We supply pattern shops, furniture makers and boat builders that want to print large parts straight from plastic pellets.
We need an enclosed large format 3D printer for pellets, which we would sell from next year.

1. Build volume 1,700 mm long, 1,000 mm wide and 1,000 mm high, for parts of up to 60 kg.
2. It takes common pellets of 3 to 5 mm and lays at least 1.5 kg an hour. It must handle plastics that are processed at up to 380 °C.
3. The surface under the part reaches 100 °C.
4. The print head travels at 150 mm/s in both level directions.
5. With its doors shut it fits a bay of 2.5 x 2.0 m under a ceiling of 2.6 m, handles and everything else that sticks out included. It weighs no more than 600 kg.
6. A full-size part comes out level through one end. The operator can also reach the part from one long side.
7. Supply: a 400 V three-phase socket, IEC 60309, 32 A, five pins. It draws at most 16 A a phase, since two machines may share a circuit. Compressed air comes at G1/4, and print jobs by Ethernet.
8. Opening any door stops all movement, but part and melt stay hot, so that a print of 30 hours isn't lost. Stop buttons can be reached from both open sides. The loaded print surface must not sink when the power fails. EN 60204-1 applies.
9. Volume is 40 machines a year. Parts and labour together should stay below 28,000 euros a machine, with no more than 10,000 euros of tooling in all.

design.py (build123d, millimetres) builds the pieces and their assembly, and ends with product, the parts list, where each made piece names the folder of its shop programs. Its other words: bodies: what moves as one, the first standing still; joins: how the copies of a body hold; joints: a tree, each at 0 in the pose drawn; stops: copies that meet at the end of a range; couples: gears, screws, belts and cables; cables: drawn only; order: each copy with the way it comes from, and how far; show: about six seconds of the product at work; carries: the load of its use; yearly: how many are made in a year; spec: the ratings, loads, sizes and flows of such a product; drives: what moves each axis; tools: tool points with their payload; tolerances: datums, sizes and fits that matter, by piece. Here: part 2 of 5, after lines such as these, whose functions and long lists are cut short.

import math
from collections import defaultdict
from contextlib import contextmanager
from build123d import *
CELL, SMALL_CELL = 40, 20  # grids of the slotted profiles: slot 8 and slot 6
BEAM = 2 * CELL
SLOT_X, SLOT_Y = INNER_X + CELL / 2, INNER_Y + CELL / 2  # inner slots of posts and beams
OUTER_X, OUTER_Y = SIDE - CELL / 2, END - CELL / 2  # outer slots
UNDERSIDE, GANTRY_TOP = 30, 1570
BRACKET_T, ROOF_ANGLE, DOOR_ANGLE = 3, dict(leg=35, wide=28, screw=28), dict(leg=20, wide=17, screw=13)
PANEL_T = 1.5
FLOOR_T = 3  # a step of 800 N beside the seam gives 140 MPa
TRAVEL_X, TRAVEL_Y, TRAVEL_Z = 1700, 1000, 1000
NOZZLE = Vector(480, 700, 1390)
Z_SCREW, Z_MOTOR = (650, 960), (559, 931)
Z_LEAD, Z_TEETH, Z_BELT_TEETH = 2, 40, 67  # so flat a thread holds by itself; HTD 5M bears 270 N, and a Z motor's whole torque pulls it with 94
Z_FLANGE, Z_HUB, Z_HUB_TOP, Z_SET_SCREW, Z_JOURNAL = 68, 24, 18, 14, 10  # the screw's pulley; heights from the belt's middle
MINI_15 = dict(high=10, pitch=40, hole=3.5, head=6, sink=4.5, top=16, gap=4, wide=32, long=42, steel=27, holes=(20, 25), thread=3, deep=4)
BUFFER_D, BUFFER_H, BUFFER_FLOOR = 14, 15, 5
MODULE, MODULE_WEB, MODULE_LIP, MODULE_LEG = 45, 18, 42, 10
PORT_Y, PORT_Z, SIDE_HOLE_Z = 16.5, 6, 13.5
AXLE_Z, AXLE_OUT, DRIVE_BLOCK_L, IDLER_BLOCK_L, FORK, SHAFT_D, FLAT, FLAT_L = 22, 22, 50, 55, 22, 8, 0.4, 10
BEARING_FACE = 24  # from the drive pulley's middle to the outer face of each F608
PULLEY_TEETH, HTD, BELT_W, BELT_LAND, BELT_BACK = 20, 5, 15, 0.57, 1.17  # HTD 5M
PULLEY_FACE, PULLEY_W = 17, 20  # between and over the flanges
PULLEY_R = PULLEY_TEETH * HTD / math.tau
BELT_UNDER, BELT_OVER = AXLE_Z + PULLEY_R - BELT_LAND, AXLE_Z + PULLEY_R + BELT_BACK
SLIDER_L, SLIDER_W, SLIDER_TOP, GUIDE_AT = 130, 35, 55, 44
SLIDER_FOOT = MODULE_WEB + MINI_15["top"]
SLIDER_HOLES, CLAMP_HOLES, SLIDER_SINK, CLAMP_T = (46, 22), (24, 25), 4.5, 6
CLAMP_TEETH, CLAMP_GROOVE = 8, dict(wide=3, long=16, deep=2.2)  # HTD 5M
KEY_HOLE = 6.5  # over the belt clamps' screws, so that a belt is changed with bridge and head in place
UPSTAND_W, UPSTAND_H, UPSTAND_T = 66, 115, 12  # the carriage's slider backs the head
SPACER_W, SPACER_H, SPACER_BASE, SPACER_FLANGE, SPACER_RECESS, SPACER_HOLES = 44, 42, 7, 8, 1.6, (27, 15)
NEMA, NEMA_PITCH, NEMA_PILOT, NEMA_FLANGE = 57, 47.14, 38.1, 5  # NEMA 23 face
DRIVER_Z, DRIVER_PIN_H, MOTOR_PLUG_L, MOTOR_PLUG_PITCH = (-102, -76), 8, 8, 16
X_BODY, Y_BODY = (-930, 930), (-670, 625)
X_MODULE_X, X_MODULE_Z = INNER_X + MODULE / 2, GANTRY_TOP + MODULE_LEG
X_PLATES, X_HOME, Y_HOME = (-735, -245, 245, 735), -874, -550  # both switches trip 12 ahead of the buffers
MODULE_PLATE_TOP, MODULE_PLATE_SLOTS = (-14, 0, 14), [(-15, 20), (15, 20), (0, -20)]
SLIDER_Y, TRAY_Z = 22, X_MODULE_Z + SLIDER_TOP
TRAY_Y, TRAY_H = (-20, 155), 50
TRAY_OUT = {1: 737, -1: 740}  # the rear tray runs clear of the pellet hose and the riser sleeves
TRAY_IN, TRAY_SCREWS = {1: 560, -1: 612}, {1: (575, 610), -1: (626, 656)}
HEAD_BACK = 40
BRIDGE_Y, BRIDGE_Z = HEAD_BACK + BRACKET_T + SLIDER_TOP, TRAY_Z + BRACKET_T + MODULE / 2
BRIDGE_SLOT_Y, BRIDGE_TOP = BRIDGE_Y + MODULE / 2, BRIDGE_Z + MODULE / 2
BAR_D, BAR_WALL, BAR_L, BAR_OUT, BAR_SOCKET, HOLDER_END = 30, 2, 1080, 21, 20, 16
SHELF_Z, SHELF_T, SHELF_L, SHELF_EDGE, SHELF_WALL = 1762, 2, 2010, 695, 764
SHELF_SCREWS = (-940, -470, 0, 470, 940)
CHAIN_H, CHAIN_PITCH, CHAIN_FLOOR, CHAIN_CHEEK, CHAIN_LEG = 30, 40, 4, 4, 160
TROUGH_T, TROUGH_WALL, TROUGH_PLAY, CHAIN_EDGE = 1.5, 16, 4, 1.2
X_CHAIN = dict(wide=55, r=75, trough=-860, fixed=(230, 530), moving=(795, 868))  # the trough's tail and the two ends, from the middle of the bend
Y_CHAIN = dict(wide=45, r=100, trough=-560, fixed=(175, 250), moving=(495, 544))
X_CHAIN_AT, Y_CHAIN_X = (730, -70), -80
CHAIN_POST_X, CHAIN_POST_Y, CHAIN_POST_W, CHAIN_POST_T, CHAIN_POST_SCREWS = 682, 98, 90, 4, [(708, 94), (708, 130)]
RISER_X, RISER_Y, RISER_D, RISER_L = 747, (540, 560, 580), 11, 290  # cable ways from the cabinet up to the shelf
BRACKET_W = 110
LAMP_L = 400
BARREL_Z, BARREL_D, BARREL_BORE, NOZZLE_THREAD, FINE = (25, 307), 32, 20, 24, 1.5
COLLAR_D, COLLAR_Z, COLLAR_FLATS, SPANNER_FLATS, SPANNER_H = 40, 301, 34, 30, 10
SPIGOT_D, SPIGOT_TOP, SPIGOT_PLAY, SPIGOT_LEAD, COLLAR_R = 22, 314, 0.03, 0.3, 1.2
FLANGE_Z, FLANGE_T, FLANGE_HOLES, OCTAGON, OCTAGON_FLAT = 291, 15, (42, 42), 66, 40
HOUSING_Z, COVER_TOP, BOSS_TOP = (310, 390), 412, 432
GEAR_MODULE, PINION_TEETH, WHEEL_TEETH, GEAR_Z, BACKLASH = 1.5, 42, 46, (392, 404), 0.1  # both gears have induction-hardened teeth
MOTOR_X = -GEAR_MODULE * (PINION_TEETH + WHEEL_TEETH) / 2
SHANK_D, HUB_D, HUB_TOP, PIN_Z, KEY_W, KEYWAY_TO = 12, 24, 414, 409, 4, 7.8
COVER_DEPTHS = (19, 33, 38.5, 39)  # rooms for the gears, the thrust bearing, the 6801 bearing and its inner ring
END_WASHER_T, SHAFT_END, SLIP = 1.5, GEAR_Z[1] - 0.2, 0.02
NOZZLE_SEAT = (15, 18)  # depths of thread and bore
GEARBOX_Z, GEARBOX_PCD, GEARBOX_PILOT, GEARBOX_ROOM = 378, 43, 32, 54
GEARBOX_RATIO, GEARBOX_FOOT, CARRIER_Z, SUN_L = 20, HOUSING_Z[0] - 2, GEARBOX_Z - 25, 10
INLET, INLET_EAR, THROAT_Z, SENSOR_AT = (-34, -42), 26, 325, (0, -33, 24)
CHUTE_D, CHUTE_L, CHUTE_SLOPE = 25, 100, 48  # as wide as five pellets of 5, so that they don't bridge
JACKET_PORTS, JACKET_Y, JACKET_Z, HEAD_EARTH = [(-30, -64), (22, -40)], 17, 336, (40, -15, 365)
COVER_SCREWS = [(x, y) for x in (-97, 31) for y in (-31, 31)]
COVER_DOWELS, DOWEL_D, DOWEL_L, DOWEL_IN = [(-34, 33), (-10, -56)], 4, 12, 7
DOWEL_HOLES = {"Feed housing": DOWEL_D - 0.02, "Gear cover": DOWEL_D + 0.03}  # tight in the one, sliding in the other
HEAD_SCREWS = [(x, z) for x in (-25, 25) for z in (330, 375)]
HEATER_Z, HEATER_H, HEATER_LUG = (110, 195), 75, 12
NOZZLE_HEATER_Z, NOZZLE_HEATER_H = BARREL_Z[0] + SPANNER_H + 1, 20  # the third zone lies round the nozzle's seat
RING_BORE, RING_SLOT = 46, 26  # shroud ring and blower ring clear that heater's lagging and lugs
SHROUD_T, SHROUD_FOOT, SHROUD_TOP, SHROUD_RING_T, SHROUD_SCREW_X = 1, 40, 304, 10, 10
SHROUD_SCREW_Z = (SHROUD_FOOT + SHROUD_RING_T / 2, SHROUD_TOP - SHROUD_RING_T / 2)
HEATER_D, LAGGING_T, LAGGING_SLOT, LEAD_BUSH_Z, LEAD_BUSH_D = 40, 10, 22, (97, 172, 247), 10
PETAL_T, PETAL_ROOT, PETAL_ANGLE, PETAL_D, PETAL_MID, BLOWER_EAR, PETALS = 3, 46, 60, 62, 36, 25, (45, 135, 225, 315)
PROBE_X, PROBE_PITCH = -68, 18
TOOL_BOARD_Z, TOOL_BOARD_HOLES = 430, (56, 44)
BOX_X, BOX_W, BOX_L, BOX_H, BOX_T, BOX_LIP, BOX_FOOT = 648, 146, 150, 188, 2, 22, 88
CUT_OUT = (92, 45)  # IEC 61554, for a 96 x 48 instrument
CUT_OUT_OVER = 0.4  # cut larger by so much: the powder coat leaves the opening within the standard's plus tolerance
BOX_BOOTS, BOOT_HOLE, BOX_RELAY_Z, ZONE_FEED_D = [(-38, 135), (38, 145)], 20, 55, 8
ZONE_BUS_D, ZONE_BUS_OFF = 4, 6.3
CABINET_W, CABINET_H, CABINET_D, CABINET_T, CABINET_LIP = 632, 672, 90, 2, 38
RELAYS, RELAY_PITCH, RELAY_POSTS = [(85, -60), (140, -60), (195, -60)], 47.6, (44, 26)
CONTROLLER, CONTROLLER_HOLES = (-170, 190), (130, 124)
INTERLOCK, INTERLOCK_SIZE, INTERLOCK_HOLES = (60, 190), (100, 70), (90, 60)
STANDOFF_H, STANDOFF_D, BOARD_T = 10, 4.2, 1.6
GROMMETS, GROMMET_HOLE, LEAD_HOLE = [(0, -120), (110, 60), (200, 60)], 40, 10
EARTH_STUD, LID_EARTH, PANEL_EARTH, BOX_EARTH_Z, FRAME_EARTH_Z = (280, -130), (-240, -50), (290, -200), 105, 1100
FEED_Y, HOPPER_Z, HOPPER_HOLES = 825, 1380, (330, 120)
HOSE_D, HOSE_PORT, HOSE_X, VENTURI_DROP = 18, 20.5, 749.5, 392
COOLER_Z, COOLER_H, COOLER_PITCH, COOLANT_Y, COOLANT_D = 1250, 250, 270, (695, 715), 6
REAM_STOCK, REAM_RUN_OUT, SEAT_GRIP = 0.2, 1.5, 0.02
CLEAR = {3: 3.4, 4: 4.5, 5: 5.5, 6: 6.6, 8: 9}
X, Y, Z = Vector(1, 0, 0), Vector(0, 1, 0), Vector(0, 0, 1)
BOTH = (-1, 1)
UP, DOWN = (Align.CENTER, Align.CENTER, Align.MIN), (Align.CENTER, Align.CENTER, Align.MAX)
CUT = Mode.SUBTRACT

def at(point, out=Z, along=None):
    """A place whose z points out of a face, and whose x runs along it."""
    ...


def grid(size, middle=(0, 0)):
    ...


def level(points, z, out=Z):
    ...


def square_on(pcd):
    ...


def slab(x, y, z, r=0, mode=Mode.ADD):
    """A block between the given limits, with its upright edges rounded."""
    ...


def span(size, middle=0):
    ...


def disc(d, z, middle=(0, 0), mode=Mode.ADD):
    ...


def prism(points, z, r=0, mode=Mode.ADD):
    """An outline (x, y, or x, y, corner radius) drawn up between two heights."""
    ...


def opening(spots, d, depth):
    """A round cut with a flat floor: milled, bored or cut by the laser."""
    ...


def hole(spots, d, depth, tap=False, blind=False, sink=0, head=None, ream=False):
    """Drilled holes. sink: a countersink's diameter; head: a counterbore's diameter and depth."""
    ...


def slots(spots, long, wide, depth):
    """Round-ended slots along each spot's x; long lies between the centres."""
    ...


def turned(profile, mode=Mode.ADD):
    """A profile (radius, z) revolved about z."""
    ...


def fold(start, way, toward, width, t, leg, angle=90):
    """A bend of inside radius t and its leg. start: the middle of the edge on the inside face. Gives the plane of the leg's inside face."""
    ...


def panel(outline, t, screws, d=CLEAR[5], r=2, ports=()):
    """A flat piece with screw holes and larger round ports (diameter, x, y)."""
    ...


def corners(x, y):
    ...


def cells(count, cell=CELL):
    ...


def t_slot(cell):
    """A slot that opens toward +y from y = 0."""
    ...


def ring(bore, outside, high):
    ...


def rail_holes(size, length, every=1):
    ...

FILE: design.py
def toothed(teeth, flange):
    """The grooved rim of an HTD 5M pulley between its flanges; the belt's middle is at z = 0."""
    r = teeth * HTD / math.tau - BELT_LAND
    with BuildSketch(mode=Mode.PRIVATE) as rim:
        Circle(r)
        with PolarLocations(r, teeth):
            Rectangle(0.75 * HTD, 0.5 * HTD, mode=CUT)
    extrude(rim.sketch, PULLEY_FACE / 2, both=True)
    for s in BOTH:
        disc(flange, (s * PULLEY_FACE / 2, s * PULLEY_W / 2))


# Timing pulley HTD 5M on each Z motor
Z_PULLEY_TEETH = 16  # teeth
Z_PULLEY_OD = 24.32  # diameter over the teeth
Z_PULLEY_DEPTH = 2.16  # groove depth
Z_PULLEY_TOP = 3.25  # groove width at the mouth
Z_PULLEY_BOT = 3.05  # groove width at the bottom
Z_PULLEY_ROUND = 1.48  # groove corner radius
Z_PULLEY_FACE = 17  # width between the flanges
Z_PULLEY_FD = 28  # flange diameter
Z_PULLEY_FT = 1.5  # flange thickness
Z_PULLEY_HUB = 17  # hub diameter
Z_PULLEY_HUBL = 8  # hub length
Z_PULLEY_L = 28.0  # length overall
Z_PULLEY_BORE = 8  # bore, H8
Z_PULLEY_KEYW = 0  # keyway width, 0 if none
Z_PULLEY_KEYH = 0  # keyway depth in the hub, 0 if none
Z_PULLEY_SCREW = 4  # set screw thread
Z_PULLEY_SCREWL = 4  # set screw length
Z_PULLEY_SOCKET = 2  # hexagon key across flats


def make_z_motor_pulley():
    with BuildSketch() as groove:
        Polygon((0.3, Z_PULLEY_TOP / 2), (-Z_PULLEY_DEPTH, Z_PULLEY_BOT / 2), (-Z_PULLEY_DEPTH, -Z_PULLEY_BOT / 2), (0.3, -Z_PULLEY_TOP / 2), align=None)
        fillet(groove.vertices().sort_by(Axis.X)[:2], Z_PULLEY_ROUND)
    with BuildPart() as pulley:
        with Locations((0, 0, Z_PULLEY_HUBL)):
            Cylinder(Z_PULLEY_OD / 2 - Z_PULLEY_DEPTH - 0.4, Z_PULLEY_L - Z_PULLEY_HUBL, align=(Align.CENTER, Align.CENTER, Align.MIN))
        with Locations((0, 0, Z_PULLEY_HUBL), (0, 0, Z_PULLEY_L - Z_PULLEY_FT)):
            Cylinder(Z_PULLEY_FD / 2, Z_PULLEY_FT, align=(Align.CENTER, Align.CENTER, Align.MIN))
        Cylinder(Z_PULLEY_HUB / 2, Z_PULLEY_HUBL, align=(Align.CENTER, Align.CENTER, Align.MIN))
        Cylinder(Z_PULLEY_BORE / 2, 3 * Z_PULLEY_L, mode=Mode.SUBTRACT)
        if Z_PULLEY_KEYW:
            with Locations((Z_PULLEY_BORE / 4 + Z_PULLEY_KEYH / 2, 0, 0)):
                Box(Z_PULLEY_BORE / 2 + Z_PULLEY_KEYH, Z_PULLEY_KEYW, 3 * Z_PULLEY_L, mode=Mode.SUBTRACT)
        for turn in (0, 90):  # threaded holes for the set screws
            with Locations(Location((0, 0, Z_PULLEY_HUBL / 2), (0, 0, turn)) * Location((0, 0, 0), (0, 90, 0))):
                Cylinder(Z_PULLEY_SCREW / 2 + 0.03, Z_PULLEY_HUB, align=(Align.CENTER, Align.CENTER, Align.MIN), mode=Mode.SUBTRACT)
        with BuildSketch(Plane.XY.offset(Z_PULLEY_HUBL + Z_PULLEY_FT)):
            Circle(Z_PULLEY_OD / 2)
            Circle(Z_PULLEY_OD / 2 - Z_PULLEY_DEPTH - 0.4, mode=Mode.SUBTRACT)
            with PolarLocations(Z_PULLEY_OD / 2, Z_PULLEY_TEETH):
                add(groove.sketch, mode=Mode.SUBTRACT)
        extrude(amount=Z_PULLEY_FACE)
    return pulley.part


def make_z_screw_pulley():
    with BuildPart() as pulley:
        toothed(Z_TEETH, Z_FLANGE)
        disc(Z_HUB, (PULLEY_W / 2, Z_HUB_TOP))
        disc(Z_JOURNAL, (-PULLEY_W / 2, Z_HUB_TOP), mode=CUT)
        chamfer(pulley.edges().filter_by(GeomType.CIRCLE).group_by(SortBy.RADIUS)[0], 0.4)
        opening([at((Z_HUB / 2, 0, Z_SET_SCREW), X)], 4, Z_HUB / 2)
    return pulley.part


def belt(r1, r2, centres, wide, land, back):
    """A belt round pitch radii at the origin and at x = centres; its teeth are left off."""
    lean = math.asin((r2 - r1) / centres)
    with BuildPart() as band:
        with BuildSketch():
            for grow, mode in ((back, Mode.ADD), (-land, CUT)):
                a, b = [Vector(x - (r + grow) * math.sin(lean), (r + grow) * math.cos(lean)) for x, r in ((0, r1), (centres, r2))]
                with BuildLine():
                    Line(b, a)
                    ThreePointArc(a, (-r1 - grow, 0), (a.X, -a.Y))
                    Line((a.X, -a.Y), (b.X, -b.Y))
                    ThreePointArc((b.X, -b.Y), (centres + r2 + grow, 0), b)
                make_face(mode=mode)
        extrude(amount=wide / 2, both=True)
    return band.part


def make_z_belt():
    return belt(*[n * HTD / math.tau for n in (Z_PULLEY_TEETH, Z_TEETH)], math.dist(Z_SCREW, Z_MOTOR), BELT_W, BELT_LAND, BELT_BACK)


def screw_flutes(z):
    """A motor's corners are cut away, so that a straight driver reaches the flange's screws."""
    for x, y in grid((NEMA, NEMA)):
        slab(span(19, x), span(19, y), z, 4, CUT)


def stepper(length, top=0):
    """A NEMA 23 case behind its flange at z = top, hollow for the rotor."""
    slab(span(NEMA - 0.6), span(NEMA - 0.6), (top - length, top), 4)
    screw_flutes((top - length, top - NEMA_FLANGE))
    disc(36, (top - 48, top - 10), mode=CUT)


def stepper_face():
    disc(NEMA_PILOT, (0, 1.6))
    disc(SHAFT_D + 0.1, (-54, 1.6), mode=CUT)
    hole(level(grid((NEMA_PITCH,) * 2), 0), 5.1, NEMA_FLANGE)


def stepper_rotor():
    with BuildPart() as rotor:
        disc(SHAFT_D, (-53, 21))
        disc(35.4, (-47.9, -10.1))
        slab((3.5, 5), span(SHAFT_D), (3, 21), mode=CUT)
    return rotor.part


def make_z_motor():
    with BuildPart() as motor:
        stepper(56)
        disc(38, (-60, -56))
        slab(span(38), span(54), (-92, -60), 12)  # the brake
        stepper_face()
    return motor.part


def make_z_motor_rotor():
    return stepper_rotor()


BEARINGS = {"7001": (12, 28, 16), "6900": (10, 22, 6), "F608": (8, 22, 7), "6001": (12, 28, 8), "6801": (12, 21, 5)}


def bearing_seat(size):
    """The bore for that bearing's outer ring in aluminium, N7."""
    return BEARINGS[size][1] - SEAT_GRIP


def bearing_ring(size, inner):
    bore, outside, wide = BEARINGS[size]
    split = bore + 0.32 * (outside - bore)
    with BuildPart() as part:
        add(ring(bore, split, wide) if inner else ring(split + 0.1, outside, wide))
        if size == "F608" and not inner:
            add(ring(outside, 25, 1.5))
    return part.part


# ---------------------------------------------------------------- belt modules


def module_section(bridge):
    """The open channel holds the rail, the hollow under it the belt's return. The bridge has a slotted box behind, the X body a flat closed hollow."""
    with BuildSketch(mode=Mode.PRIVATE) as section:
        low = -MODULE if bridge else -MODULE_LEG
        with Locations((0, (low + MODULE_LIP) / 2)):
            RectangleRounded(MODULE, MODULE_LIP - low, 1.5)
        with Locations((0, MODULE_WEB)):
            Rectangle(SLIDER_W + 2, MODULE, align=(Align.CENTER, Align.MIN), mode=CUT)
        with Locations((0, 6.5)):
            RectangleRounded(18, 7, 1, mode=CUT)
        with Locations(*[(s * PORT_Y, PORT_Z) for s in BOTH]):
            Circle(2.1, mode=CUT)
        with Locations(*[(s * MODULE / 2, z) for s in BOTH for z in (24, 30, 36)]):
            Rectangle(2.4, 3, mode=CUT)
        if bridge:
            with Locations(*[Pos(0, -MODULE / 2) * Rot(0, 0, turn) * Pos(0, MODULE / 2) for turn in (90, 180, 270)]):
                t_slot(CELL)
            Polygon((-8, -30), (8, -30), (8, -10), (20, -10), (20, 0), (-20, 0), (-20, -10), (-8, -10), align=None, mode=CUT)
        else:
            with Locations((0, -3.5)):
                RectangleRounded(MODULE - 6, 7, 1, mode=CUT)
    return section.sketch


def rail_screws(travel):  # a screw is drawn in every second hole of the bridge's rail, and every fourth of the X rails
    return [(x, 0) for x in rail_holes(MINI_15, travel + SLIDER_L, 2)[::1 if travel == TRAVEL_Y else 2]]


def buffer_places(travel):
    return span(travel + SLIDER_L + BUFFER_D)


def module_body(ends, travel, side_holes, bridge):
    with BuildPart() as body:
        extrude(Plane.YZ.offset(ends[0]) * module_section(bridge), ends[1] - ends[0], dir=X)
        hole([at((x, s * PORT_Y, PORT_Z), X * e) for x, e in zip(ends, BOTH) for s in BOTH], 5, 13, tap=True)
        hole(level(rail_screws(travel), MODULE_WEB), 3, 8, tap=True)
        hole(level([(x, 0) for x in buffer_places(travel)], MODULE_WEB), 4, 8, tap=True)
        hole([at((x, s * MODULE / 2, SIDE_HOLE_Z), Y * s) for x, s in side_holes], 5, 9, tap=True, blind=True)
    return body.part


def make_x_module_body():
    return module_body(X_BODY, TRAVEL_X, [(x, s) for s in BOTH for x in [X_HOME, *(p + d for p in X_PLATES for d in MODULE_PLATE_TOP)]], False)


def make_bridge_beam():
    return module_body(Y_BODY, TRAVEL_Y, [(Y_HOME, 1)], True)


def fork(length):
    """An end block, from the body's end face at x = 0."""
    w, gap, back = MODULE / 2, FORK / 2, length - 4.5
    prism([(0, -w), (length, -w, 1.5), (length, w, 1.5), (0, w), (0, gap), (back, gap, 8.5), (back, -gap, 8.5), (0, -gap)], (0, MODULE))
    hole(fork_screws(length), CLEAR[5], length)


def fork_screws(length, z=PORT_Z):
    return [at((length, s * PORT_Y, z), X) for s in BOTH]


def make_drive_block():
    with BuildPart() as block:
        fork(DRIVE_BLOCK_L)
        opening([at((AXLE_OUT, MODULE / 2, AXLE_Z), Y)], bearing_seat("F608"), MODULE)  # both F608 seats in line
        hole([at((x, s * MODULE / 2, z), Y * s) for x, z in grid(SPACER_HOLES, (AXLE_OUT, AXLE_Z)) for s in BOTH], 4, 7, tap=True, blind=True)
    return block.part


def make_idler_block():  # the pulley's flanges keep 2 from the fork at the end of the slot
    with BuildPart() as block:
        fork(IDLER_BLOCK_L)
        with BuildSketch(Plane.XZ):
            with Locations((AXLE_OUT, AXLE_Z)):
                SlotOverall(16, SHAFT_D + 0.2)
        extrude(amount=MODULE, both=True, mode=CUT)
        hole(fork_screws(IDLER_BLOCK_L, AXLE_Z), CLEAR[4], IDLER_BLOCK_L - AXLE_OUT - 5)
    return block.part


def make_idler_axle():
    r, half = SHAFT_D / 2, MODULE / 2
    with BuildPart() as axle:
        turned([(0, -half), (r - 0.5, -half), (r, 0.5 - half), (r, half - 0.5), (r - 0.5, half), (0, half)])
        hole([at((r, 0, s * PORT_Y), X) for s in BOTH], 4, SHAFT_D, tap=True)
    return axle.part


DRIVE_SHAFT = [(0, -26), (5.5, -26), (5.5, -BEARING_FACE), (SHAFT_D / 2, -BEARING_FACE), (SHAFT_D / 2, 40.5), (SHAFT_D / 2 - 0.5, 41), (0, 41)]


def make_drive_shaft():
    with BuildPart() as shaft:
        turned(DRIVE_SHAFT)
        slab(span(SHAFT_D), (SHAFT_D / 2 - FLAT, SHAFT_D), span(FLAT_L), mode=CUT)  # for the pulley's set screw
    return shaft.part


def make_shaft_spacer():
    return ring(SHAFT_D + 0.1, 12, 3)


def htd_pulley(bore):
    toothed(PULLEY_TEETH, 36)
    disc(12, span(FORK - 0.4))
    disc(bore, span(FORK), mode=CUT)


def make_drive_pulley():
    with BuildPart() as pulley:
        htd_pulley(SHAFT_D)
        opening([at((0, PULLEY_R, 0), Y)], 4, PULLEY_R)
    return pulley.part


def make_idler_pulley():
    with BuildPart() as pulley:
        htd_pulley(SHAFT_D + 0.05)
    return pulley.part


def axis_belt(ends):
    return belt(PULLEY_R, PULLEY_R, ends[1] - ends[0] + 2 * AXLE_OUT, BELT_W, BELT_LAND, BELT_BACK)


def make_x_belt():
    return axis_belt(X_BODY)


def make_y_belt():
    return axis_belt(Y_BODY)


def make_shaft_coupling():
    with BuildPart() as coupling:
        turned([(4, 0), (10, 0), (10, 11), (9, 11), (9, 19), (10, 19), (10, 30), (4, 30)])
    return coupling.part


def make_spacer_housing():
    with BuildPart() as housing:
        slab(span(SPACER_W), span(SPACER_W), (0, SPACER_H), 3)
        slab(span(NEMA), span(NEMA), (SPACER_H - SPACER_FLANGE, SPACER_H), 4)
        disc(NEMA_PILOT + 0.1, (SPACER_BASE, SPACER_H), mode=CUT)
        disc(21, (0, SPACER_BASE), mode=CUT)
        disc(25.1, (0, SPACER_RECESS), mode=CUT)  # centres on the bearing's flange
        with BuildSketch(Plane.XZ):  # windows for the coupling's screws
            with Locations((0, 21)):
                RectangleRounded(24, 20, 5.5)
        extrude(amount=NEMA, both=True, mode=CUT)
        hole(level(grid(SPACER_HOLES), 0, -Z), CLEAR[4], SPACER_BASE)
        hole(level(grid((NEMA_PITCH,) * 2), SPACER_H), 4, SPACER_FLANGE, tap=True)
    return housing.part


def motor_plugs():
    return [at((x, -NEMA / 2 - MOTOR_PLUG_L, sum(DRIVER_Z) / 2), -Y) for x in span(MOTOR_PLUG_PITCH)]


def make_axis_motor():
    with BuildPart() as motor:
        stepper(-DRIVER_Z[1])
        slab(span(NEMA), span(NEMA), DRIVER_Z, 2)  # encoder and driver
        with Locations((0, 0, DRIVER_Z[0])):
            with GridLocations(10, 10, 6, 6):
                Box(3, 3, DRIVER_PIN_H, align=DOWN)  # cooling pins
        screw_flutes((DRIVER_Z[0] - DRIVER_PIN_H, DRIVER_Z[1]))
        with Locations(*motor_plugs()):
            Cylinder(5, MOTOR_PLUG_L, align=DOWN)  # power and signal
        stepper_face()
    return motor.part


def make_axis_motor_rotor():
    return stepper_rotor()


def slider_screws():
    return [p for s in BOTH for p in grid(MINI_15["holes"], (s * GUIDE_AT, 0))]


def slider(upstand):
    with BuildPart() as block:
        slab(span(SLIDER_L), span(SLIDER_W), (BELT_OVER, SLIDER_TOP), 2)
        for a, b in grid((2, 2)):  # four pads stand on the guide blocks; the belt runs between them
            slab((a * 28, a * SLIDER_L / 2), (b * 8.5, b * SLIDER_W / 2), (SLIDER_FOOT, BELT_OVER), 2)
        if upstand:
            half = [(GUIDE_AT, 0, 0), (GUIDE_AT, SLIDER_W / 2, 0), (UPSTAND_W / 2, SLIDER_W / 2, 7), (UPSTAND_W / 2, UPSTAND_H, 4)]
            prism(half + [(-x, y, r) for x, y, r in half[::-1]], (SLIDER_TOP - UPSTAND_T, SLIDER_TOP))
            hole(level([(x, z + NOZZLE.Z - BRIDGE_Z) for x, z in HEAD_SCREWS], SLIDER_TOP), CLEAR[5], UPSTAND_T)
        hole(level(slider_screws() + grid(CLAMP_HOLES), SLIDER_TOP), CLEAR[3], SLIDER_TOP - SLIDER_FOOT, head=(6, SLIDER_SINK))
        hole(level(grid(SLIDER_HOLES), SLIDER_TOP), 5, SLIDER_TOP - BELT_OVER, tap=True)
    return block.part


def make_x_slider():
    return slider(False)


def make_y_slider():
    return slider(True)


def make_belt_clamp():  # four teeth of each end of the belt lie in its grooves, and the slider backs them
    with BuildPart() as clamp:
        slab(span(44), span(33), (0, CLAMP_T), 2)
        slots([at((x, 0, CLAMP_T), Z, Y) for x in cells(CLAMP_TEETH, HTD)], CLAMP_GROOVE["long"], CLAMP_GROOVE["wide"], CLAMP_GROOVE["deep"])
        hole(level(grid(CLAMP_HOLES), CLAMP_T), 3, CLAMP_T, tap=True)
    return clamp.part


def make_home_switch():  # senses toward +y
    with BuildPart() as switch:
        slab(span(18), (-8, SLIDER_TOP - SIDE_HOLE_Z - 2), (0, 18), 2)
        hole([at((0, 0, 18))], CLEAR[5], 18, head=(11, 15))
    return switch.part


# ---------------------------------------------------------------- bridge and chains


def bridge_tray(hand):
    t, (front, back) = BRACKET_T, TRAY_Y
    inner, outer, leg = TRAY_IN[hand], TRAY_OUT[hand] - 2 * t, TRAY_H - 2 * t
    with BuildPart() as tray:
        slab((hand * inner, hand * outer), (front + 2 * t, back - 2 * t), (0, t))
        for y, way in ((front + 2 * t, -Y), (back - 2 * t, Y)):
            fold((hand * (inner + outer - t) / 2, y, t), way, Z, outer - inner - t, t, leg)
            slab(span(2 * t, hand * outer), span(2 * t, y), (0, t), mode=CUT)  # corner relief
        edges = [front + 3 * t, *(span(24, BRIDGE_Y - AXLE_Z) if hand < 0 else ()), back - 3 * t]  # a key reaches the Y tension screws through the gap
        for a, b in zip(edges[::2], edges[1::2]):
            fold((hand * outer, (a + b) / 2, t), X * hand, Z, b - a, t, leg)
        opening(level(grid(CLAMP_HOLES[::-1], (hand * X_MODULE_X, SLIDER_Y)), t), KEY_HOLE, t)
        hole(level(grid(SLIDER_HOLES[::-1], (hand * X_MODULE_X, SLIDER_Y)) + [(hand * x, BRIDGE_SLOT_Y) for x in TRAY_SCREWS[hand]], t), CLEAR[5], t)
        if hand > 0:
            disc(27, (0, t), (Y_BODY[1] + AXLE_OUT, BRIDGE_Y - AXLE_Z), CUT)  # room for the Y drive's lower bearing
            hole(level(CHAIN_POST_SCREWS, t), CLEAR[5], t)
    return tray.part


def make_rear_bridge_tray():
    return bridge_tray(1)


def make_front_bridge_tray():
    return bridge_tray(-1)


def chain_screws(size, run):
    return [(size[run][1] - back, 0) for back in (8, 22)]


def trough_screw(size):
    return [(size["trough"] + 15, 0)]


def chain_trough(size):
    t, ends, half = TROUGH_T, (size["trough"], size["fixed"][1]), (size["wide"] + TROUGH_PLAY) / 2 - TROUGH_T
    with BuildPart() as trough:
        slab(ends, (-half, half), (0, t))
        for s in BOTH:
            fold((sum(ends) / 2, s * half, t), Y * s, Z, ends[1] - ends[0], t, TROUGH_WALL)
        hole(level(chain_screws(size, "fixed") + trough_screw(size), t), CLEAR[4], t)
    return trough.part


def make_x_chain_trough():
    return chain_trough(X_CHAIN)


def make_y_chain_trough():
    return chain_trough(Y_CHAIN)


def make_chain_post():
    t, high = CHAIN_POST_T, SHELF_Z + TROUGH_T + 2 * X_CHAIN["r"] - TRAY_Z - BRACKET_T
    with BuildPart() as post:
        slab((CHAIN_POST_X, CHAIN_POST_X + t), span(CHAIN_POST_W, CHAIN_POST_Y), (2 * t, high - 2 * t))
        fold((CHAIN_POST_X + t, CHAIN_POST_Y, 2 * t), -Z, X, CHAIN_POST_W, t, 36)
        fold((CHAIN_POST_X + t, CHAIN_POST_Y, high - 2 * t), Z, X, CHAIN_POST_W, t, 66)
        hole(level(CHAIN_POST_SCREWS, t), CLEAR[5], t)
        hole(level([(X_CHAIN_AT[0] + b, X_CHAIN_AT[1] + a - NOZZLE.Y) for a, b in chain_screws(X_CHAIN, "moving")], high), CLEAR[4], t)
    return post.part


def make_chain_shelf():
    t, high = SHELF_T, SHELF_Z - GANTRY_TOP
    with BuildPart() as shelf:
        slab((SHELF_WALL - t, SHELF_WALL), span(SHELF_L), (2 * t, high - 2 * t))
        fold((SHELF_WALL - t, 0, 2 * t), -Z, -X, SHELF_L, t, 27)
        fold((SHELF_WALL - t, 0, high - 2 * t), Z, -X, SHELF_L, t, SHELF_WALL - 2 * t - SHELF_EDGE)
        opening(level([(RISER_X, y) for y in RISER_Y + COOLANT_Y], high), RISER_D + 1, high)
        hole([at((HOSE_X, FEED_Y, high)), at((HOSE_X, FEED_Y, 0), -Z)], HOSE_PORT, t)
        hole(level([(OUTER_X, y) for y in SHELF_SCREWS], t), CLEAR[5], t)
        hole(level([(X_CHAIN_AT[0] + b, X_CHAIN_AT[1] + a) for a, b in chain_screws(X_CHAIN, "fixed") + trough_screw(X_CHAIN)], high), CLEAR[4], t)
    return shelf.part


def chain_links(size, pins):
    with Locations(*pins):
        Box(22, size["wide"] - 2 * CHAIN_CHEEK, CHAIN_H + 6, mode=CUT)  # open between the cross bars
    with Locations(*[pin * Pos(0, 0, 2) for pin in pins]):
        Box(4, size["wide"], CHAIN_H, align=UP, mode=CUT)  # the gap that lets two links fold


def chain_bend(size):
    """The links in the bend, which stands toward -x, and the next four, which lie on z = 0."""
    r, middle = size["r"], size["r"] + CHAIN_H / 2
    links = round(math.pi * r / CHAIN_PITCH)
    with BuildPart() as bend:
        for high, across, mode in ((CHAIN_H, size["wide"], Mode.ADD), (CHAIN_H - 2 * CHAIN_FLOOR, size["wide"] - 2 * CHAIN_CHEEK, CUT)):
            with BuildSketch(Plane.XZ):
                with Locations((0, middle)):
                    Circle(r + high / 2)
                    Circle(r - high / 2, mode=CUT)
                    Rectangle(4 * r, 4 * r, align=(Align.MIN, Align.CENTER), mode=CUT)
                with Locations((CHAIN_LEG / 2, CHAIN_H / 2)):
                    Rectangle(CHAIN_LEG, high)
            extrude(amount=across / 2, both=True, mode=mode)
        chamfer(bend.edges().filter_by(GeomType.CIRCLE).group_by(SortBy.RADIUS)[-1] + bend.edges().filter_by(Axis.X).group_by(Axis.Z)[0], CHAIN_EDGE)
        chain_links(size, [Pos(0, 0, middle) * Rot(0, 180 * (k + 0.5) / links, 0) * Pos(0, 0, -r) for k in range(links)] + [Pos(x, 0, CHAIN_H / 2) for x in range(CHAIN_PITCH // 2, CHAIN_LEG, CHAIN_PITCH)])
    return bend.part


def chain_end(size, run):
    """An end bracket, open above, with the links that never reach the bend."""
    (start, end), room = size[run], span(size["wide"] - 2 * CHAIN_CHEEK)
    with BuildPart() as links:
        slab((start, end), span(size["wide"]), (0, CHAIN_H))
        chamfer(links.edges().filter_by(Axis.X), CHAIN_EDGE)
        slab((start, end), room, (CHAIN_FLOOR, CHAIN_H - CHAIN_FLOOR), mode=CUT)
        slab((end - 32, end), room, (CHAIN_FLOOR, CHAIN_H), mode=CUT)
        chain_links(size, [Pos(x, 0, CHAIN_H / 2) for x in range(end - 44, start, -CHAIN_PITCH)])
        hole(level(chain_screws(size, run), CHAIN_FLOOR), CLEAR[4], CHAIN_FLOOR)
    return links.part


def make_x_chain_fixed_end():
    return chain_end(X_CHAIN, "fixed")


def make_x_chain_bend():
    return chain_bend(X_CHAIN)


def make_x_chain_moving_end():
    return chain_end(X_CHAIN, "moving")


def make_y_chain_fixed_end():
    return chain_end(Y_CHAIN, "fixed")


def make_y_chain_bend():
    return chain_bend(Y_CHAIN)


def make_y_chain_moving_end():
    return chain_end(Y_CHAIN, "moving")


def make_bridge_bar():
    return ring(BAR_D - 2 * BAR_WALL, BAR_D, BAR_L)


def make_bar_holder():
    """x stands off the bridge's back; the socket opens toward +z."""
    with BuildPart() as holder:
        slab((0, 2 * BAR_OUT), span(2 * BAR_OUT), (-HOLDER_END, BAR_SOCKET), 4)
        disc(BAR_D + 0.5, (0, BAR_SOCKET), (BAR_OUT, 0), CUT)
        hole([at((2 * BAR_OUT, 0, -HOLDER_END / 2), X)], CLEAR[6], 2 * BAR_OUT)
    return holder.part


def make_work_lamp():
    with BuildPart() as lamp:
        slab(span(LAMP_L + 20), span(18), (0, 3), 3)
        slab(span(LAMP_L - 20), span(18), (3, 10), 3)
        hole(level([(x, 0) for x in span(LAMP_L)], 3), CLEAR[5], 3)
    return lamp.part


# ---------------------------------------------------------------- pellet head


def make_head_bracket():
    t, back = BRACKET_T, HEAD_BACK + BRACKET_T
    slider, top = BRIDGE_Z - NOZZLE.Z, BRIDGE_TOP + TROUGH_T + 2 * Y_CHAIN["r"] - NOZZLE.Z
    ribs = (slider + 52, top - 4 * t)
    with BuildPart() as bracket:
        slab(span(BRACKET_W - 4 * t), (HEAD_BACK, back), ribs)
        slab(span(BRACKET_W - 6 * t), (HEAD_BACK, back), (slider - 45, top - 2 * t))
        for s in BOTH:
            fold((s * (BRACKET_W / 2 - 2 * t), back, sum(ribs) / 2), X * s, Y, ribs[1] - ribs[0], t, 16)
        fold((0, back, top - 2 * t), Z, Y, BRACKET_W - 6 * t, t, 98)
        slab((Y_HOME + TRAVEL_Y / 2 - 12, 0), (HEAD_BACK, back), (slider + 21, slider + 42))  # trips the home switch
        opening([at((x, back, z), Y) for x, z in grid(CLAMP_HOLES, (0, slider))], KEY_HOLE, t)
        slab((-15, 25), (90, 180), (top - t, top), 14, CUT)  # the cables drop through this notch
        opening([at((x, back, z), Y) for x, z in grid(TOOL_BOARD_HOLES, (0, TOOL_BOARD_Z))], STANDOFF_D, t)
        hole([at((x, back, z), Y) for x, z in grid(SLIDER_HOLES, (0, slider)) + HEAD_SCREWS], CLEAR[5], t)
        hole(level([(Y_CHAIN_X + a - NOZZLE.X, BRIDGE_SLOT_Y + b) for a, b in chain_screws(Y_CHAIN, "moving")], top), CLEAR[4], t)
    return bracket.part


HEAD_OUTLINE = [(-106, -40, 8), (-68, -40, 11), (-68, -64, 10), (0, -64, 10), (0, -40, 11), (40, -40, 8), (40, HEAD_BACK, 8), (-106, HEAD_BACK, 8)]


def jacket_plug():
    return at((HEAD_EARTH[0], JACKET_Y, JACKET_Z), X)


def make_coolant_fitting():
    with BuildPart() as fitting:
        turned([(2, -8), (4, -8), (4, 0), (6.5, 0), (6.5, 16), (COOLANT_D / 2, 16), (COOLANT_D / 2, 3), (2, 3)])
    return fitting.part


def make_feed_housing():
    low, top = HOUSING_Z
    chute = Vector(INLET).normalized() + Z * math.tan(math.radians(CHUTE_SLOPE))
    with BuildPart() as housing:
        prism(HEAD_OUTLINE, HOUSING_Z)
        disc(GEARBOX_ROOM, (low, GEARBOX_Z), (MOTOR_X, 0), CUT)
        disc(GEARBOX_PILOT + 0.05, (GEARBOX_Z, top), (MOTOR_X, 0), CUT)
        disc(bearing_seat("6001"), (top - 8, top), mode=CUT)
        disc(SPIGOT_D, HOUSING_Z, mode=CUT)  # the throat is bored in line with that seat, and centres the barrel, H7
        hole(level(COVER_DOWELS, top), DOWEL_HOLES["Feed housing"], DOWEL_IN, blind=True, ream=True)
        hole(level(grid(square_on(GEARBOX_PCD), (MOTOR_X, 0)), top), CLEAR[4], top - GEARBOX_Z, head=(8, 6))
        hole(level(COVER_SCREWS, top), 4, 10, tap=True, blind=True)
        hole(level(grid(FLANGE_HOLES), low, -Z), 5, 14, tap=True, blind=True)
        hole([at((x, HEAD_BACK, z), Y) for x, z in HEAD_SCREWS], 5, 11, tap=True, blind=True)
        hole([Location(Plane((0, 0, THROAT_Z), z_dir=chute).offset(CHUTE_L))], CHUTE_D, CHUTE_L, blind=True)  # the pellet chute
        for x, y in JACKET_PORTS:  # coolant runs round three sides of the throat, so that the pellets don't stick
            hole([at((x, y, JACKET_Z), -Y)], 6.8, JACKET_Y - y, blind=True)
        hole([jacket_plug()], 6.8, HEAD_EARTH[0] - JACKET_PORTS[0][0], blind=True)
        hole([jacket_plug(), *[at((x, y, JACKET_Z), -Y) for x, y in JACKET_PORTS]], 8, 10, tap=True, blind=True)
        hole([at(HEAD_EARTH, X)], 4, 9, tap=True, blind=True)
    return housing.part


def make_gear_cover():
    low, (gears, thrust, seat, relief) = HOUSING_Z[1], COVER_DEPTHS
    with BuildPart() as cover:
        prism(HEAD_OUTLINE, (low, COVER_TOP))
        disc(62, (COVER_TOP, BOSS_TOP))
        disc(30, (BOSS_TOP - 1, BOSS_TOP), mode=CUT)
        disc(75, (low, low + gears), mode=CUT)
        disc(69, (low, low + gears), (MOTOR_X, 0), CUT)
        disc(THRUST_OD + 1, (low, low + thrust), mode=CUT)  # the 51101 thrust bearing centres itself
        disc(bearing_seat("6801"), (low, low + seat), mode=CUT)
        disc(17, (low, low + relief), mode=CUT)
        hole(level(COVER_DOWELS, low, -Z), DOWEL_HOLES["Gear cover"], DOWEL_L - DOWEL_IN + 1, blind=True, ream=True)
        hole(level(COVER_SCREWS, low, -Z), CLEAR[4], COVER_TOP - low)
        hole(level([INLET], low, -Z), CHUTE_D, COVER_TOP - low)
        hole(level([(x, INLET[1]) for x in span(2 * INLET_EAR, INLET[0])], COVER_TOP), 4, 9, tap=True, blind=True)
    return cover.part

def gear_teeth(teeth):
    """Involute spur teeth, 20 degrees, with a tooth on +x."""
    pitch_r, angle = GEAR_MODULE * teeth / 2, math.radians(20)
    base, root, tip = pitch_r * math.cos(angle), pitch_r - 1.25 * GEAR_MODULE, pitch_r + GEAR_MODULE

    def flank(r, side, k):
        roll = math.acos(min(base / r, 1))
        half = (math.pi * GEAR_MODULE / 2 - BACKLASH) / (2 * pitch_r) + math.tan(angle) - angle - math.tan(roll) + roll
        turn = math.tau * k / teeth + side * half
        return (r * math.cos(turn), r * math.sin(turn))

    with BuildSketch(Plane.XY.offset(GEAR_Z[0]), mode=Mode.PRIVATE) as outline:
        with BuildLine():
            for k in range(teeth):
                ThreePointArc(*[flank(r, -1, k) for r in (root, pitch_r, tip)])
                Line(flank(tip, -1, k), flank(tip, 1, k))
                ThreePointArc(*[flank(r, 1, k) for r in (tip, pitch_r, root)])
                Line(flank(root, 1, k), flank(root, -1, k + 1))
        make_face()
    extrude(outline.sketch, GEAR_Z[1] - GEAR_Z[0], dir=Z)


def make_screw_gear():
    with BuildPart() as gear:
        gear_teeth(WHEEL_TEETH)
        disc(HUB_D, (GEAR_Z[1], HUB_TOP))
        disc(SHANK_D, (GEAR_Z[0], HUB_TOP), mode=CUT)
        hole([at((0, HUB_D / 2, PIN_Z), Y)], 4, HUB_D)
    return gear.part


def make_motor_pinion():
    with BuildPart() as gear:
        gear_teeth(PINION_TEETH)
        disc(SHANK_D, GEAR_Z, mode=CUT)
        slab((0, KEYWAY_TO), span(KEY_W), GEAR_Z, mode=CUT)  # keyway, DIN 6885
    return gear.part


def make_dowel_pin():
    with BuildPart() as pin:
        disc(DOWEL_D, (0, DOWEL_L))
        chamfer(pin.edges().filter_by(GeomType.CIRCLE), 0.4)
    return pin.part


def make_gear_shim():
    return ring(SHANK_D + 0.1, 16, GEAR_Z[0] - HOUSING_Z[1])


def make_end_washer():
    return ring(4.3, 18, END_WASHER_T)


def make_gear_pin():
    return ring(2.4, 4, HUB_D - 2)


# Thrust ball bearing 51101
THRUST_BORE = 12  # bore of the shaft washer
THRUST_OD = 26  # outside diameter of the housing washer
THRUST_H = 9  # height
THRUST_HB = 13  # bore of the housing washer, clear of the shaft
THRUST_R = 0.3  # smallest corner radius of the washers
THRUST_BALL = 4.762  # ball diameter
THRUST_N = 11  # balls


def thrust_helper(bore, outside):
    with BuildPart() as washer:
        Cylinder(outside / 2, (THRUST_H - 0.55 * THRUST_BALL) / 2, align=(Align.CENTER, Align.CENTER, Align.MIN))
        Cylinder(bore / 2, THRUST_H, mode=Mode.SUBTRACT)
        fillet(washer.edges().filter_by(GeomType.CIRCLE).group_by(Axis.Z)[0], THRUST_R)
        with Locations((0, 0, THRUST_H / 2 + 0.02 * THRUST_BALL - 0.02)):
            Torus((THRUST_BORE + THRUST_OD) / 4, 0.52 * THRUST_BALL, mode=Mode.SUBTRACT)  # the groove that the balls run in
    return washer.part


def make_thrust_housing_washer():
    return thrust_helper(THRUST_HB, THRUST_OD)


def make_thrust_balls():
    with BuildPart() as balls:
        Cylinder((THRUST_BORE + THRUST_OD) / 4 + 0.58 * THRUST_BALL, 0.35 * THRUST_BALL)  # the cage
        Cylinder((THRUST_BORE + THRUST_OD) / 4 - 0.58 * THRUST_BALL, THRUST_H, mode=Mode.SUBTRACT)
        with PolarLocations((THRUST_BORE + THRUST_OD) / 4, THRUST_N):
            Sphere(THRUST_BALL / 2)
    return Pos(0, 0, THRUST_H / 2) * balls.part


def make_thrust_shaft_washer():
    return Location((0, 0, THRUST_H), (180, 0, 0)) * thrust_helper(THRUST_BORE, THRUST_OD - 0.2)


def make_extruder_motor():
    with BuildPart() as motor:
        stepper(76, GEARBOX_FOOT)
        disc(52, (GEARBOX_FOOT, GEARBOX_Z))
        disc(GEARBOX_PILOT, (GEARBOX_Z, GEARBOX_Z + 2))
        disc(15.1, (CARRIER_Z, GEARBOX_Z + 2), mode=CUT)
        disc(SHAFT_D + 0.1, (GEARBOX_FOOT - 54, CARRIER_Z), mode=CUT)
        opening(level(grid(square_on(GEARBOX_PCD)), GEARBOX_Z), 4, 10)
    return motor.part


def make_extruder_motor_rotor():
    with BuildPart() as rotor:
        disc(SHAFT_D, (GEARBOX_FOOT - 53, CARRIER_Z + SUN_L))
        disc(35.4, (GEARBOX_FOOT - 47.9, GEARBOX_FOOT - 10.1))
    return rotor.part


def make_extruder_motor_shaft():
    with BuildPart() as shaft:
        disc(15, (CARRIER_Z + 0.1, GEAR_Z[0]))
        disc(SHAFT_D + 0.2, (CARRIER_Z, CARRIER_Z + SUN_L + 0.5), mode=CUT)
        disc(SHANK_D - SLIP, (GEAR_Z[0], SHAFT_END))
        slab((0, KEYWAY_TO - 0.3), span(KEY_W - SLIP), (GEAR_Z[0], SHAFT_END))
        opening([at((0, 0, SHAFT_END))], 4, 10)
    return shaft.part


def make_extruder_screw():
    lead, tip, turns, r = 20, 46, 16, BARREL_BORE / 2 - 0.1  # the flight runs past the whole mouth of the chute
    neck, seat, plug = tip + lead * turns, HOUSING_Z[1] - 8, SPIGOT_D / 2 - 0.1
    with BuildSketch(Plane.XY.offset(tip)) as flight:
        Circle(r)
        Polygon((3, -2), (12, -6), (12, 6), (3, 2), align=None, mode=Mode.INTERSECT)
    one_turn = Solid.extrude_linear_with_rotation(flight.sketch.face(), (0, 0, tip), (0, 0, lead), 360)
    with BuildPart() as screw:  # the root swells toward the tip and compresses the melt
        turned([(0, tip - 7), (8, tip - 1), (8, tip + 70), (4.9, neck - 90), (4.9, neck - 1), (plug, neck - 1), (plug, seat - 4), (8, seat - 4), (8, seat), (SHANK_D / 2, seat), (SHANK_D / 2, HUB_TOP + 13.5), (SHANK_D / 2 - 0.5, HUB_TOP + 14), (0, HUB_TOP + 14)])
        with Locations(*[(0, 0, k * lead) for k in range(turns)]):
            add(one_turn)
        opening([at((0, SHANK_D / 2, PIN_Z), Y)], 4, SHANK_D)
    return screw.part


def make_barrel():
    """Its spigot centres it in the feed housing, and the flats of its collar key it in the flange; a spanner holds the lower flats while the nozzle is turned."""
    (low, top), r, spigot, seat = BARREL_Z, BARREL_D / 2, (SPIGOT_D - SPIGOT_PLAY) / 2, NOZZLE_THREAD / 2
    threaded, bored = NOZZLE_SEAT
    with BuildPart() as barrel:
        turned([(seat, low), (r, low), (r, COLLAR_Z), (COLLAR_D / 2, COLLAR_Z), (COLLAR_D / 2, top), (spigot, top), (spigot, SPIGOT_TOP - SPIGOT_LEAD), (spigot - SPIGOT_LEAD, SPIGOT_TOP), (BARREL_BORE / 2, SPIGOT_TOP),
                (BARREL_BORE / 2, low + bored), (seat - FINE / 2, low + bored), (seat - FINE / 2, low + threaded), (seat, low + threaded)])
        fillet([edge for edge in barrel.edges().filter_by(GeomType.CIRCLE) if math.isclose(edge.radius, r) and math.isclose(edge.arc_center.Z, COLLAR_Z)], COLLAR_R)
        for s in BOTH:
            slab(span(COLLAR_D), (s * COLLAR_FLATS / 2, s * COLLAR_D), (COLLAR_Z - COLLAR_R, top), mode=CUT)
            slab(span(COLLAR_D), (s * SPANNER_FLATS / 2, s * COLLAR_D), (low, low + SPANNER_H), mode=CUT)
    return barrel.part


def make_nozzle():
    seat, r = BARREL_Z[0], NOZZLE_THREAD / 2
    threaded, top = seat + NOZZLE_SEAT[0] - 3, seat + NOZZLE_SEAT[1]
    with BuildPart() as nozzle:
        with BuildSketch(Plane.XY.offset(seat - 10)):
            RegularPolygon(13.5, 6, major_radius=False)
        extrude(amount=9.5)
        turned([(0, 0), (3, 0), (r, seat - 10), (r, threaded), (r - 0.8, threaded), (r - 0.8, top), (0, top)])  # its end face seals on the barrel
        turned([(0, 0), (1.5, 0), (1.5, 6), (BARREL_BORE / 2, top), (0, top)], CUT)
    return nozzle.part


def octagon(less=0):
    a, b = OCTAGON / 2, OCTAGON_FLAT / 2 - less
    return [(a - less, -b), (a - less, b), (b, a), (-b, a), (less - a, b), (less - a, -b), (-b, -a), (b, -a)]


def shroud_screws(z):
    return [at((x, s * OCTAGON / 2, z), Y * s) for x in span(2 * SHROUD_SCREW_X) for s in BOTH]


def make_barrel_flange():
    with BuildPart() as flange:
        prism(octagon(1), (0, FLANGE_T), 3)
        disc(BARREL_D + 2.5, (0, FLANGE_T), mode=CUT)
        slab(span(COLLAR_D + 2), span(COLLAR_FLATS + 0.2), (COLLAR_Z - FLANGE_Z, FLANGE_T), 6, CUT)
        hole(level(grid(FLANGE_HOLES), FLANGE_T), CLEAR[5], FLANGE_T)
        hole(shroud_screws(SHROUD_SCREW_Z[1] - FLANGE_Z), 4, 7, tap=True, blind=True)
    return flange.part


def make_heat_break():
    return panel(octagon(1), HOUSING_Z[0] - BARREL_Z[1], grid(FLANGE_HOLES), r=3, ports=[(SPIGOT_D + 0.5, 0, 0)])


def make_barrel_lagging():
    z = (SHROUD_FOOT - PETAL_T, FLANGE_Z - 6)
    with BuildPart() as sleeve:
        disc(HEATER_D + 2 * LAGGING_T, (SHROUD_FOOT + SHROUD_RING_T, z[1]))
        disc(RING_BORE, z)  # its pared end keeps the nozzle heater's heat from both rings
        disc(HEATER_D, z, mode=CUT)
        slab((0, HEATER_D), span(LAGGING_SLOT), z, mode=CUT)  # for the heaters' lugs, on the side away from the motor
    return sleeve.part


def make_lead_bush():
    r = LEAD_BUSH_D / 2
    with BuildPart() as bush:
        turned([(3, -2), (r + 2, -2), (r + 2, 0), (r, 0), (r, SHROUD_T), (r + 2, SHROUD_T), (r + 2, SHROUD_T + 2), (3, SHROUD_T + 2)])
    return bush.part


def make_shroud_ring():
    with BuildPart() as foot:
        prism(octagon(1), (0, SHROUD_RING_T), 3)
        disc(RING_BORE, (0, SHROUD_RING_T), mode=CUT)
        slab((0, OCTAGON / 2), span(RING_SLOT), (0, SHROUD_RING_T), mode=CUT)
        hole(level(grid(FLANGE_HOLES), SHROUD_RING_T), 4, SHROUD_RING_T, tap=True)
        hole(shroud_screws(SHROUD_RING_T / 2), 4, 7, tap=True, blind=True)
    return foot.part


def make_shroud_half():
    t, z = SHROUD_T, (SHROUD_FOOT, SHROUD_TOP)
    setback = t * math.tan(math.radians(22.5))
    slant = (OCTAGON - OCTAGON_FLAT) / math.sqrt(2) - 2 * setback
    with BuildPart() as shroud:
        slab(span(OCTAGON_FLAT - 2 * setback), (-OCTAGON / 2 - t, -OCTAGON / 2), z)
        for s in BOTH:
            leg = fold((s * (OCTAGON_FLAT / 2 - setback), -OCTAGON / 2, sum(z) / 2), X * s, Y, z[1] - z[0], t, slant, 45)
            fold(leg.origin + leg.y_dir * slant, leg.y_dir, leg.z_dir, z[1] - z[0], t, 19.3, 45)
        opening([at((OCTAGON / 2 + t, 0, h), X) for h in LEAD_BUSH_Z], LEAD_BUSH_D, t)
        hole([at((x, -OCTAGON / 2, h), Y) for x in span(2 * SHROUD_SCREW_X) for h in SHROUD_SCREW_Z], CLEAR[4], t)
    return shroud.part


def petal_place(turn):
    """The middle of a petal's outer face, for the ring's top at z = 0."""
    return Rot(0, 0, turn) * Pos(0, PETAL_ROOT, PETAL_T) * Rot(PETAL_ANGLE, 0, 0) * Pos(0, PETAL_MID, -2 * PETAL_T) * Rot(0, 180, 0)


def make_blower_ring():
    t, root = PETAL_T, 26
    with BuildPart() as crown:
        with BuildSketch():
            Polygon(*octagon(), align=None)
            for turn in PETALS[:2]:
                Rectangle(root, 2 * PETAL_ROOT, rotation=turn)
            with Locations((PROBE_X / 2 - 5, 0)):
                RectangleRounded(10 - PROBE_X, 28, 5)
            Circle(RING_BORE / 2, mode=CUT)
            Rectangle(OCTAGON / 2, RING_SLOT, align=(Align.MIN, Align.CENTER), mode=CUT)
            with Locations((PROBE_X, 0)):
                Circle(4, mode=CUT)
        extrude(amount=-t)
        for turn in PETALS:
            way = Y.rotate(Axis.Z, turn)
            fold(way * PETAL_ROOT, way, Z, root, t, 12, PETAL_ANGLE)
            with Locations(petal_place(turn)):
                Cylinder(PETAL_D / 2, t, align=DOWN)
            opening([petal_place(turn)], 36, t)
            hole([petal_place(turn) * Pos(s * BLOWER_EAR, 0) for s in BOTH], CLEAR[3], t)
        hole(level(grid(FLANGE_HOLES), 0), CLEAR[4], t)
        hole(level([(PROBE_X, y) for y in span(PROBE_PITCH)], 0), CLEAR[3], t)
    return crown.part


def make_blower():
    with BuildPart() as blower:
        disc(58, (0, 15))
        slab((-10, 12), (-40, 0), (0, 15))
        disc(42, (2, 13), mode=CUT)
        disc(34, (13, 15), mode=CUT)
        slab((-8.5, 10.5), (-40, 0), (2, 13), mode=CUT)  # the mouth blows at the bead
        disc(20, (2, 14))
        with Locations((0, 0, 2)):
            with PolarLocations(16, 12):
                Box(6, 1, 10, align=UP)
        opening(level([(s * BLOWER_EAR, 0) for s in BOTH], 0, -Z), 3, 8)
    return blower.part


def make_touch_probe():
    with BuildPart() as probe:
        slab(span(13), span(26), (0, 8), 3)
        disc(13, (8, 38))
        disc(7, (-24, 0))
        disc(2, (4 - SHROUD_FOOT, -24))  # the pin, drawn in
        opening(level([(0, y) for y in span(PROBE_PITCH)], 0, -Z), 3, 8)
    return probe.part


def heater_screw(high):
    return at((24, -HEATER_LUG / 2, high / 2), -Y)


def band_heater(high):
    with BuildPart() as heater:
        disc(HEATER_D, (0, high))
        slab((0, 29), span(HEATER_LUG), (0, high), 1)  # clamp lugs and terminals
        disc(BARREL_D, (0, high), mode=CUT)
        slab((0, 29), span(2), (0, high), mode=CUT)
        opening([heater_screw(high)], CLEAR[4], HEATER_LUG / 2)
        opening([heater_screw(high)], 4, HEATER_LUG)
    return heater.part


def make_band_heater():
    return band_heater(HEATER_H)


def make_nozzle_heater():
    return band_heater(NOZZLE_HEATER_H)


def make_pellet_receiver():
    with BuildPart() as receiver:
        slab(span(2 * INLET_EAR + 12), span(14), (0, 5), 6)
        turned([(0, 0), (20, 0), (20, 44), (12, 52), (12, 72), (0, 72)])
        slab(span(18), (SENSOR_AT[1], 0), (0, 36), 2)
        turned([(0, 0), (CHUTE_D / 2, 0), (17, 12), (17, 42), (9, 50), (9, 72), (0, 72)], CUT)
        with Locations((0, 0, 32)):  # the conveying air leaves by these slits
            with PolarLocations(18, 7, 0, 210):
                Box(8, 1.6, 14, mode=CUT)
        opening([at(SENSOR_AT, -Y)], 7.2, 18)  # the level sensor cuts its own thread
        hole(level([(x, 0) for x in span(2 * INLET_EAR)], 5), CLEAR[4], 5)
    return receiver.part


def make_level_sensor():
    with BuildPart() as sensor:
        turned([(0, -17), (4, -17), (4, 0), (6.5, 0), (6.5, 3), (4, 3), (4, 18), (0, 18)])
    return sensor.part


def bought_board(holes, chips, plugs):
    """A bought board with its chips (x, y, side) and its row of sockets along both long edges."""
    with BuildPart() as board:
        slab(span(holes[0] + 10), span(holes[1] + 10), (0, BOARD_T), 3)
        for x, y, side in chips:
            slab(span(side, x), span(side, y), (BOARD_T, BOARD_T + 2))
        for x in cells(plugs, 14):
            for y in span(holes[1]):
                slab(span(12, x), span(8, y), (BOARD_T, BOARD_T + 9))
        hole(level(grid(holes), BOARD_T), CLEAR[3], BOARD_T)
    return board.part


def make_tool_board():
    return bought_board(TOOL_BOARD_HOLES, [(-12, 0, 10), (12, 0, 9)], 3)




def make_controller_board():
    return bought_board(CONTROLLER_HOLES, [(0, -15, 22)] + [(x, 35, 9) for x in cells(6, 20)], 8)


def make_interlock_board():
    return panel(corners(span(INTERLOCK_SIZE[0]), span(INTERLOCK_SIZE[1])), BOARD_T, grid(INTERLOCK_HOLES), 3.2, 0)


def make_zone_box():
    """Top, front and one side, built top down: z runs toward the floor, +y toward the rear wall."""
    t, side, front = BOX_T, BOX_L / 2, BOX_W / 2
    with BuildPart() as box:
        prism([(3 * t - side, 2 * t - front), (side, 2 * t - front), (side, front), (2 * t - side, front), (2 * t - side, 3 * t - front), (3 * t - side, 3 * t - front)], (0, t))
        fold((1.5 * t, 2 * t - front, t), -Y, Z, BOX_L - 3 * t, t, BOX_H - 2 * t)
        fold((2 * t - side, 1.5 * t, t), -X, Z, BOX_W - 3 * t, t, BOX_H - 4 * t)
        fold((-side, 1.5 * t, BOX_H - 2 * t), Z, -X, BOX_W - 3 * t, t, BOX_LIP)
        slab(span(CUT_OUT[0] + CUT_OUT_OVER), span(CUT_OUT[1] + CUT_OUT_OVER), (0, t), mode=CUT)
        opening([at((x, -front, BOX_H - z), -Y) for x, z in BOX_BOOTS], BOOT_HOLE, t)
        hole([at((-BOX_FOOT, SLOT_X - BOX_X, BOX_H))], CLEAR[5], t)
    return box.part


def make_zone_box_back():  # welded in: the box is too deep to fold from one blank
    t, side, back = BOX_T, BOX_L / 2, BOX_W / 2
    with BuildPart() as box:
        slab((side - t, side), (t - back, back - 2 * t), (t, BOX_H - 3 * t))
        slab((side - t, side), (t - back, back - 3 * t), (t, BOX_H - 2 * t))
        fold((side - t, back - 2 * t, BOX_H / 2 - t), Y, -X, BOX_H - 4 * t, t, BOX_L - 3 * t)
        fold((side, -t, BOX_H - 2 * t), Z, X, BOX_W - 4 * t, t, BOX_LIP)
        for s in BOTH:  # clear of the box's two bends
            slab(span(4 * t, s * side), span(4 * t, -s * back), (0, 2 * t), mode=CUT)
        hole([at((x, back, BOX_H - BOX_RELAY_Z), Y) for x in span(RELAY_PITCH)] + [at((0, back, BOX_H - BOX_EARTH_Z), Y)], CLEAR[4], t)
        hole([at((BOX_FOOT, SLOT_X - BOX_X, BOX_H))], CLEAR[5], t)
    return box.part


def make_zone_controller():
    with BuildPart() as controller:
        slab(span(96), span(48), (0, 5), 2)
        slab(span(CUT_OUT[0] - 0.1), span(CUT_OUT[1] - 0.1), (-75, 0))
    return controller.part


def make_zone_controller_clamp():
    with BuildPart() as clamp:
        slab(span(CUT_OUT[0] + 6), span(CUT_OUT[1] + 6), (-BOX_T - 12, -BOX_T), 2)
        slab(span(CUT_OUT[0] - 0.1), span(CUT_OUT[1] - 0.1), (-BOX_T - 12, -BOX_T), mode=CUT)
    return clamp.part


def make_solid_state_relay():
    with BuildPart() as relay:
        slab(span(60), span(45), (0, 8))
        slab(span(58), span(44), (8, 31), 2)
        for x, y in grid(RELAY_POSTS):
            slab(span(14, x), span(12, y), (24, 31), mode=CUT)
            disc(7, (24, 27), (x, y))
        opening(level([(x, 0) for x in span(RELAY_PITCH)], 0, -Z), 4, 7)
    return relay.part


def make_cable_boot():
    r = BOOT_HOLE / 2
    with BuildPart() as boot:
        turned([(6, -7), (r - 1, -7), (r + 0.8, -BOX_T), (r, -BOX_T), (r, 0), (14, 0), (14, 12), (8, 24), (6, 24)])
    return boot.part


def make_twin_cable_boot():
    r = BOOT_HOLE / 2
    with BuildPart() as boot:
        turned([(0, -7), (r - 1, -7), (r + 0.8, -BOX_T), (r, -BOX_T), (r, 0), (14, 0), (14, 12), (r, 24), (0, 24)])
        opening(level([(x, 0) for x in span(ZONE_FEED_D + 0.4)], 24), ZONE_FEED_D, 31)
        opening(level([(0, y) for y in span(2 * ZONE_BUS_OFF)], 24), ZONE_BUS_D, 31)
    return boot.part


def grommet(t, port=GROMMET_HOLE, bore=32):
    r = port / 2
    with BuildPart() as part:
        turned([(bore / 2, -t - 3), (r - 1, -t - 3), (r + 0.8, -t), (r, -t), (r, 0), (r + 4, 0), (r + 3, 3), (bore / 2, 3)])
    return part.part


def make_cabinet_grommet():
    return grommet(CABINET_T)


def make_panel_grommet():
    return grommet(FLOOR_T)


def make_lead_grommet():
    return grommet(PANEL_T, LEAD_HOLE, 5)


def make_riser_sleeve():
    return ring(RISER_D - 2, RISER_D, RISER_L)


def make_hose_sleeve():
    return ring(HOSE_D + 0.2, HOSE_PORT, BEAM + 10)


def make_hose_bush():
    return ring(HOSE_D + 0.2, HOSE_PORT, SHELF_T + 10)


def make_throat_cooler():
    with BuildPart() as cooler:
        slab(span(COOLER_PITCH + 20), span(36), (0, 3), 3)
        slab(span(COOLER_H), span(124), (0, 70), 4)
        disc(116, (66, 70), (-60, 0), CUT)
        hole(level([(x, 0) for x in span(COOLER_PITCH)], 3), CLEAR[5], 3)
    return cooler.part


def relay_screws():
    return [(x, y + d) for x, y in RELAYS for d in span(RELAY_PITCH)]
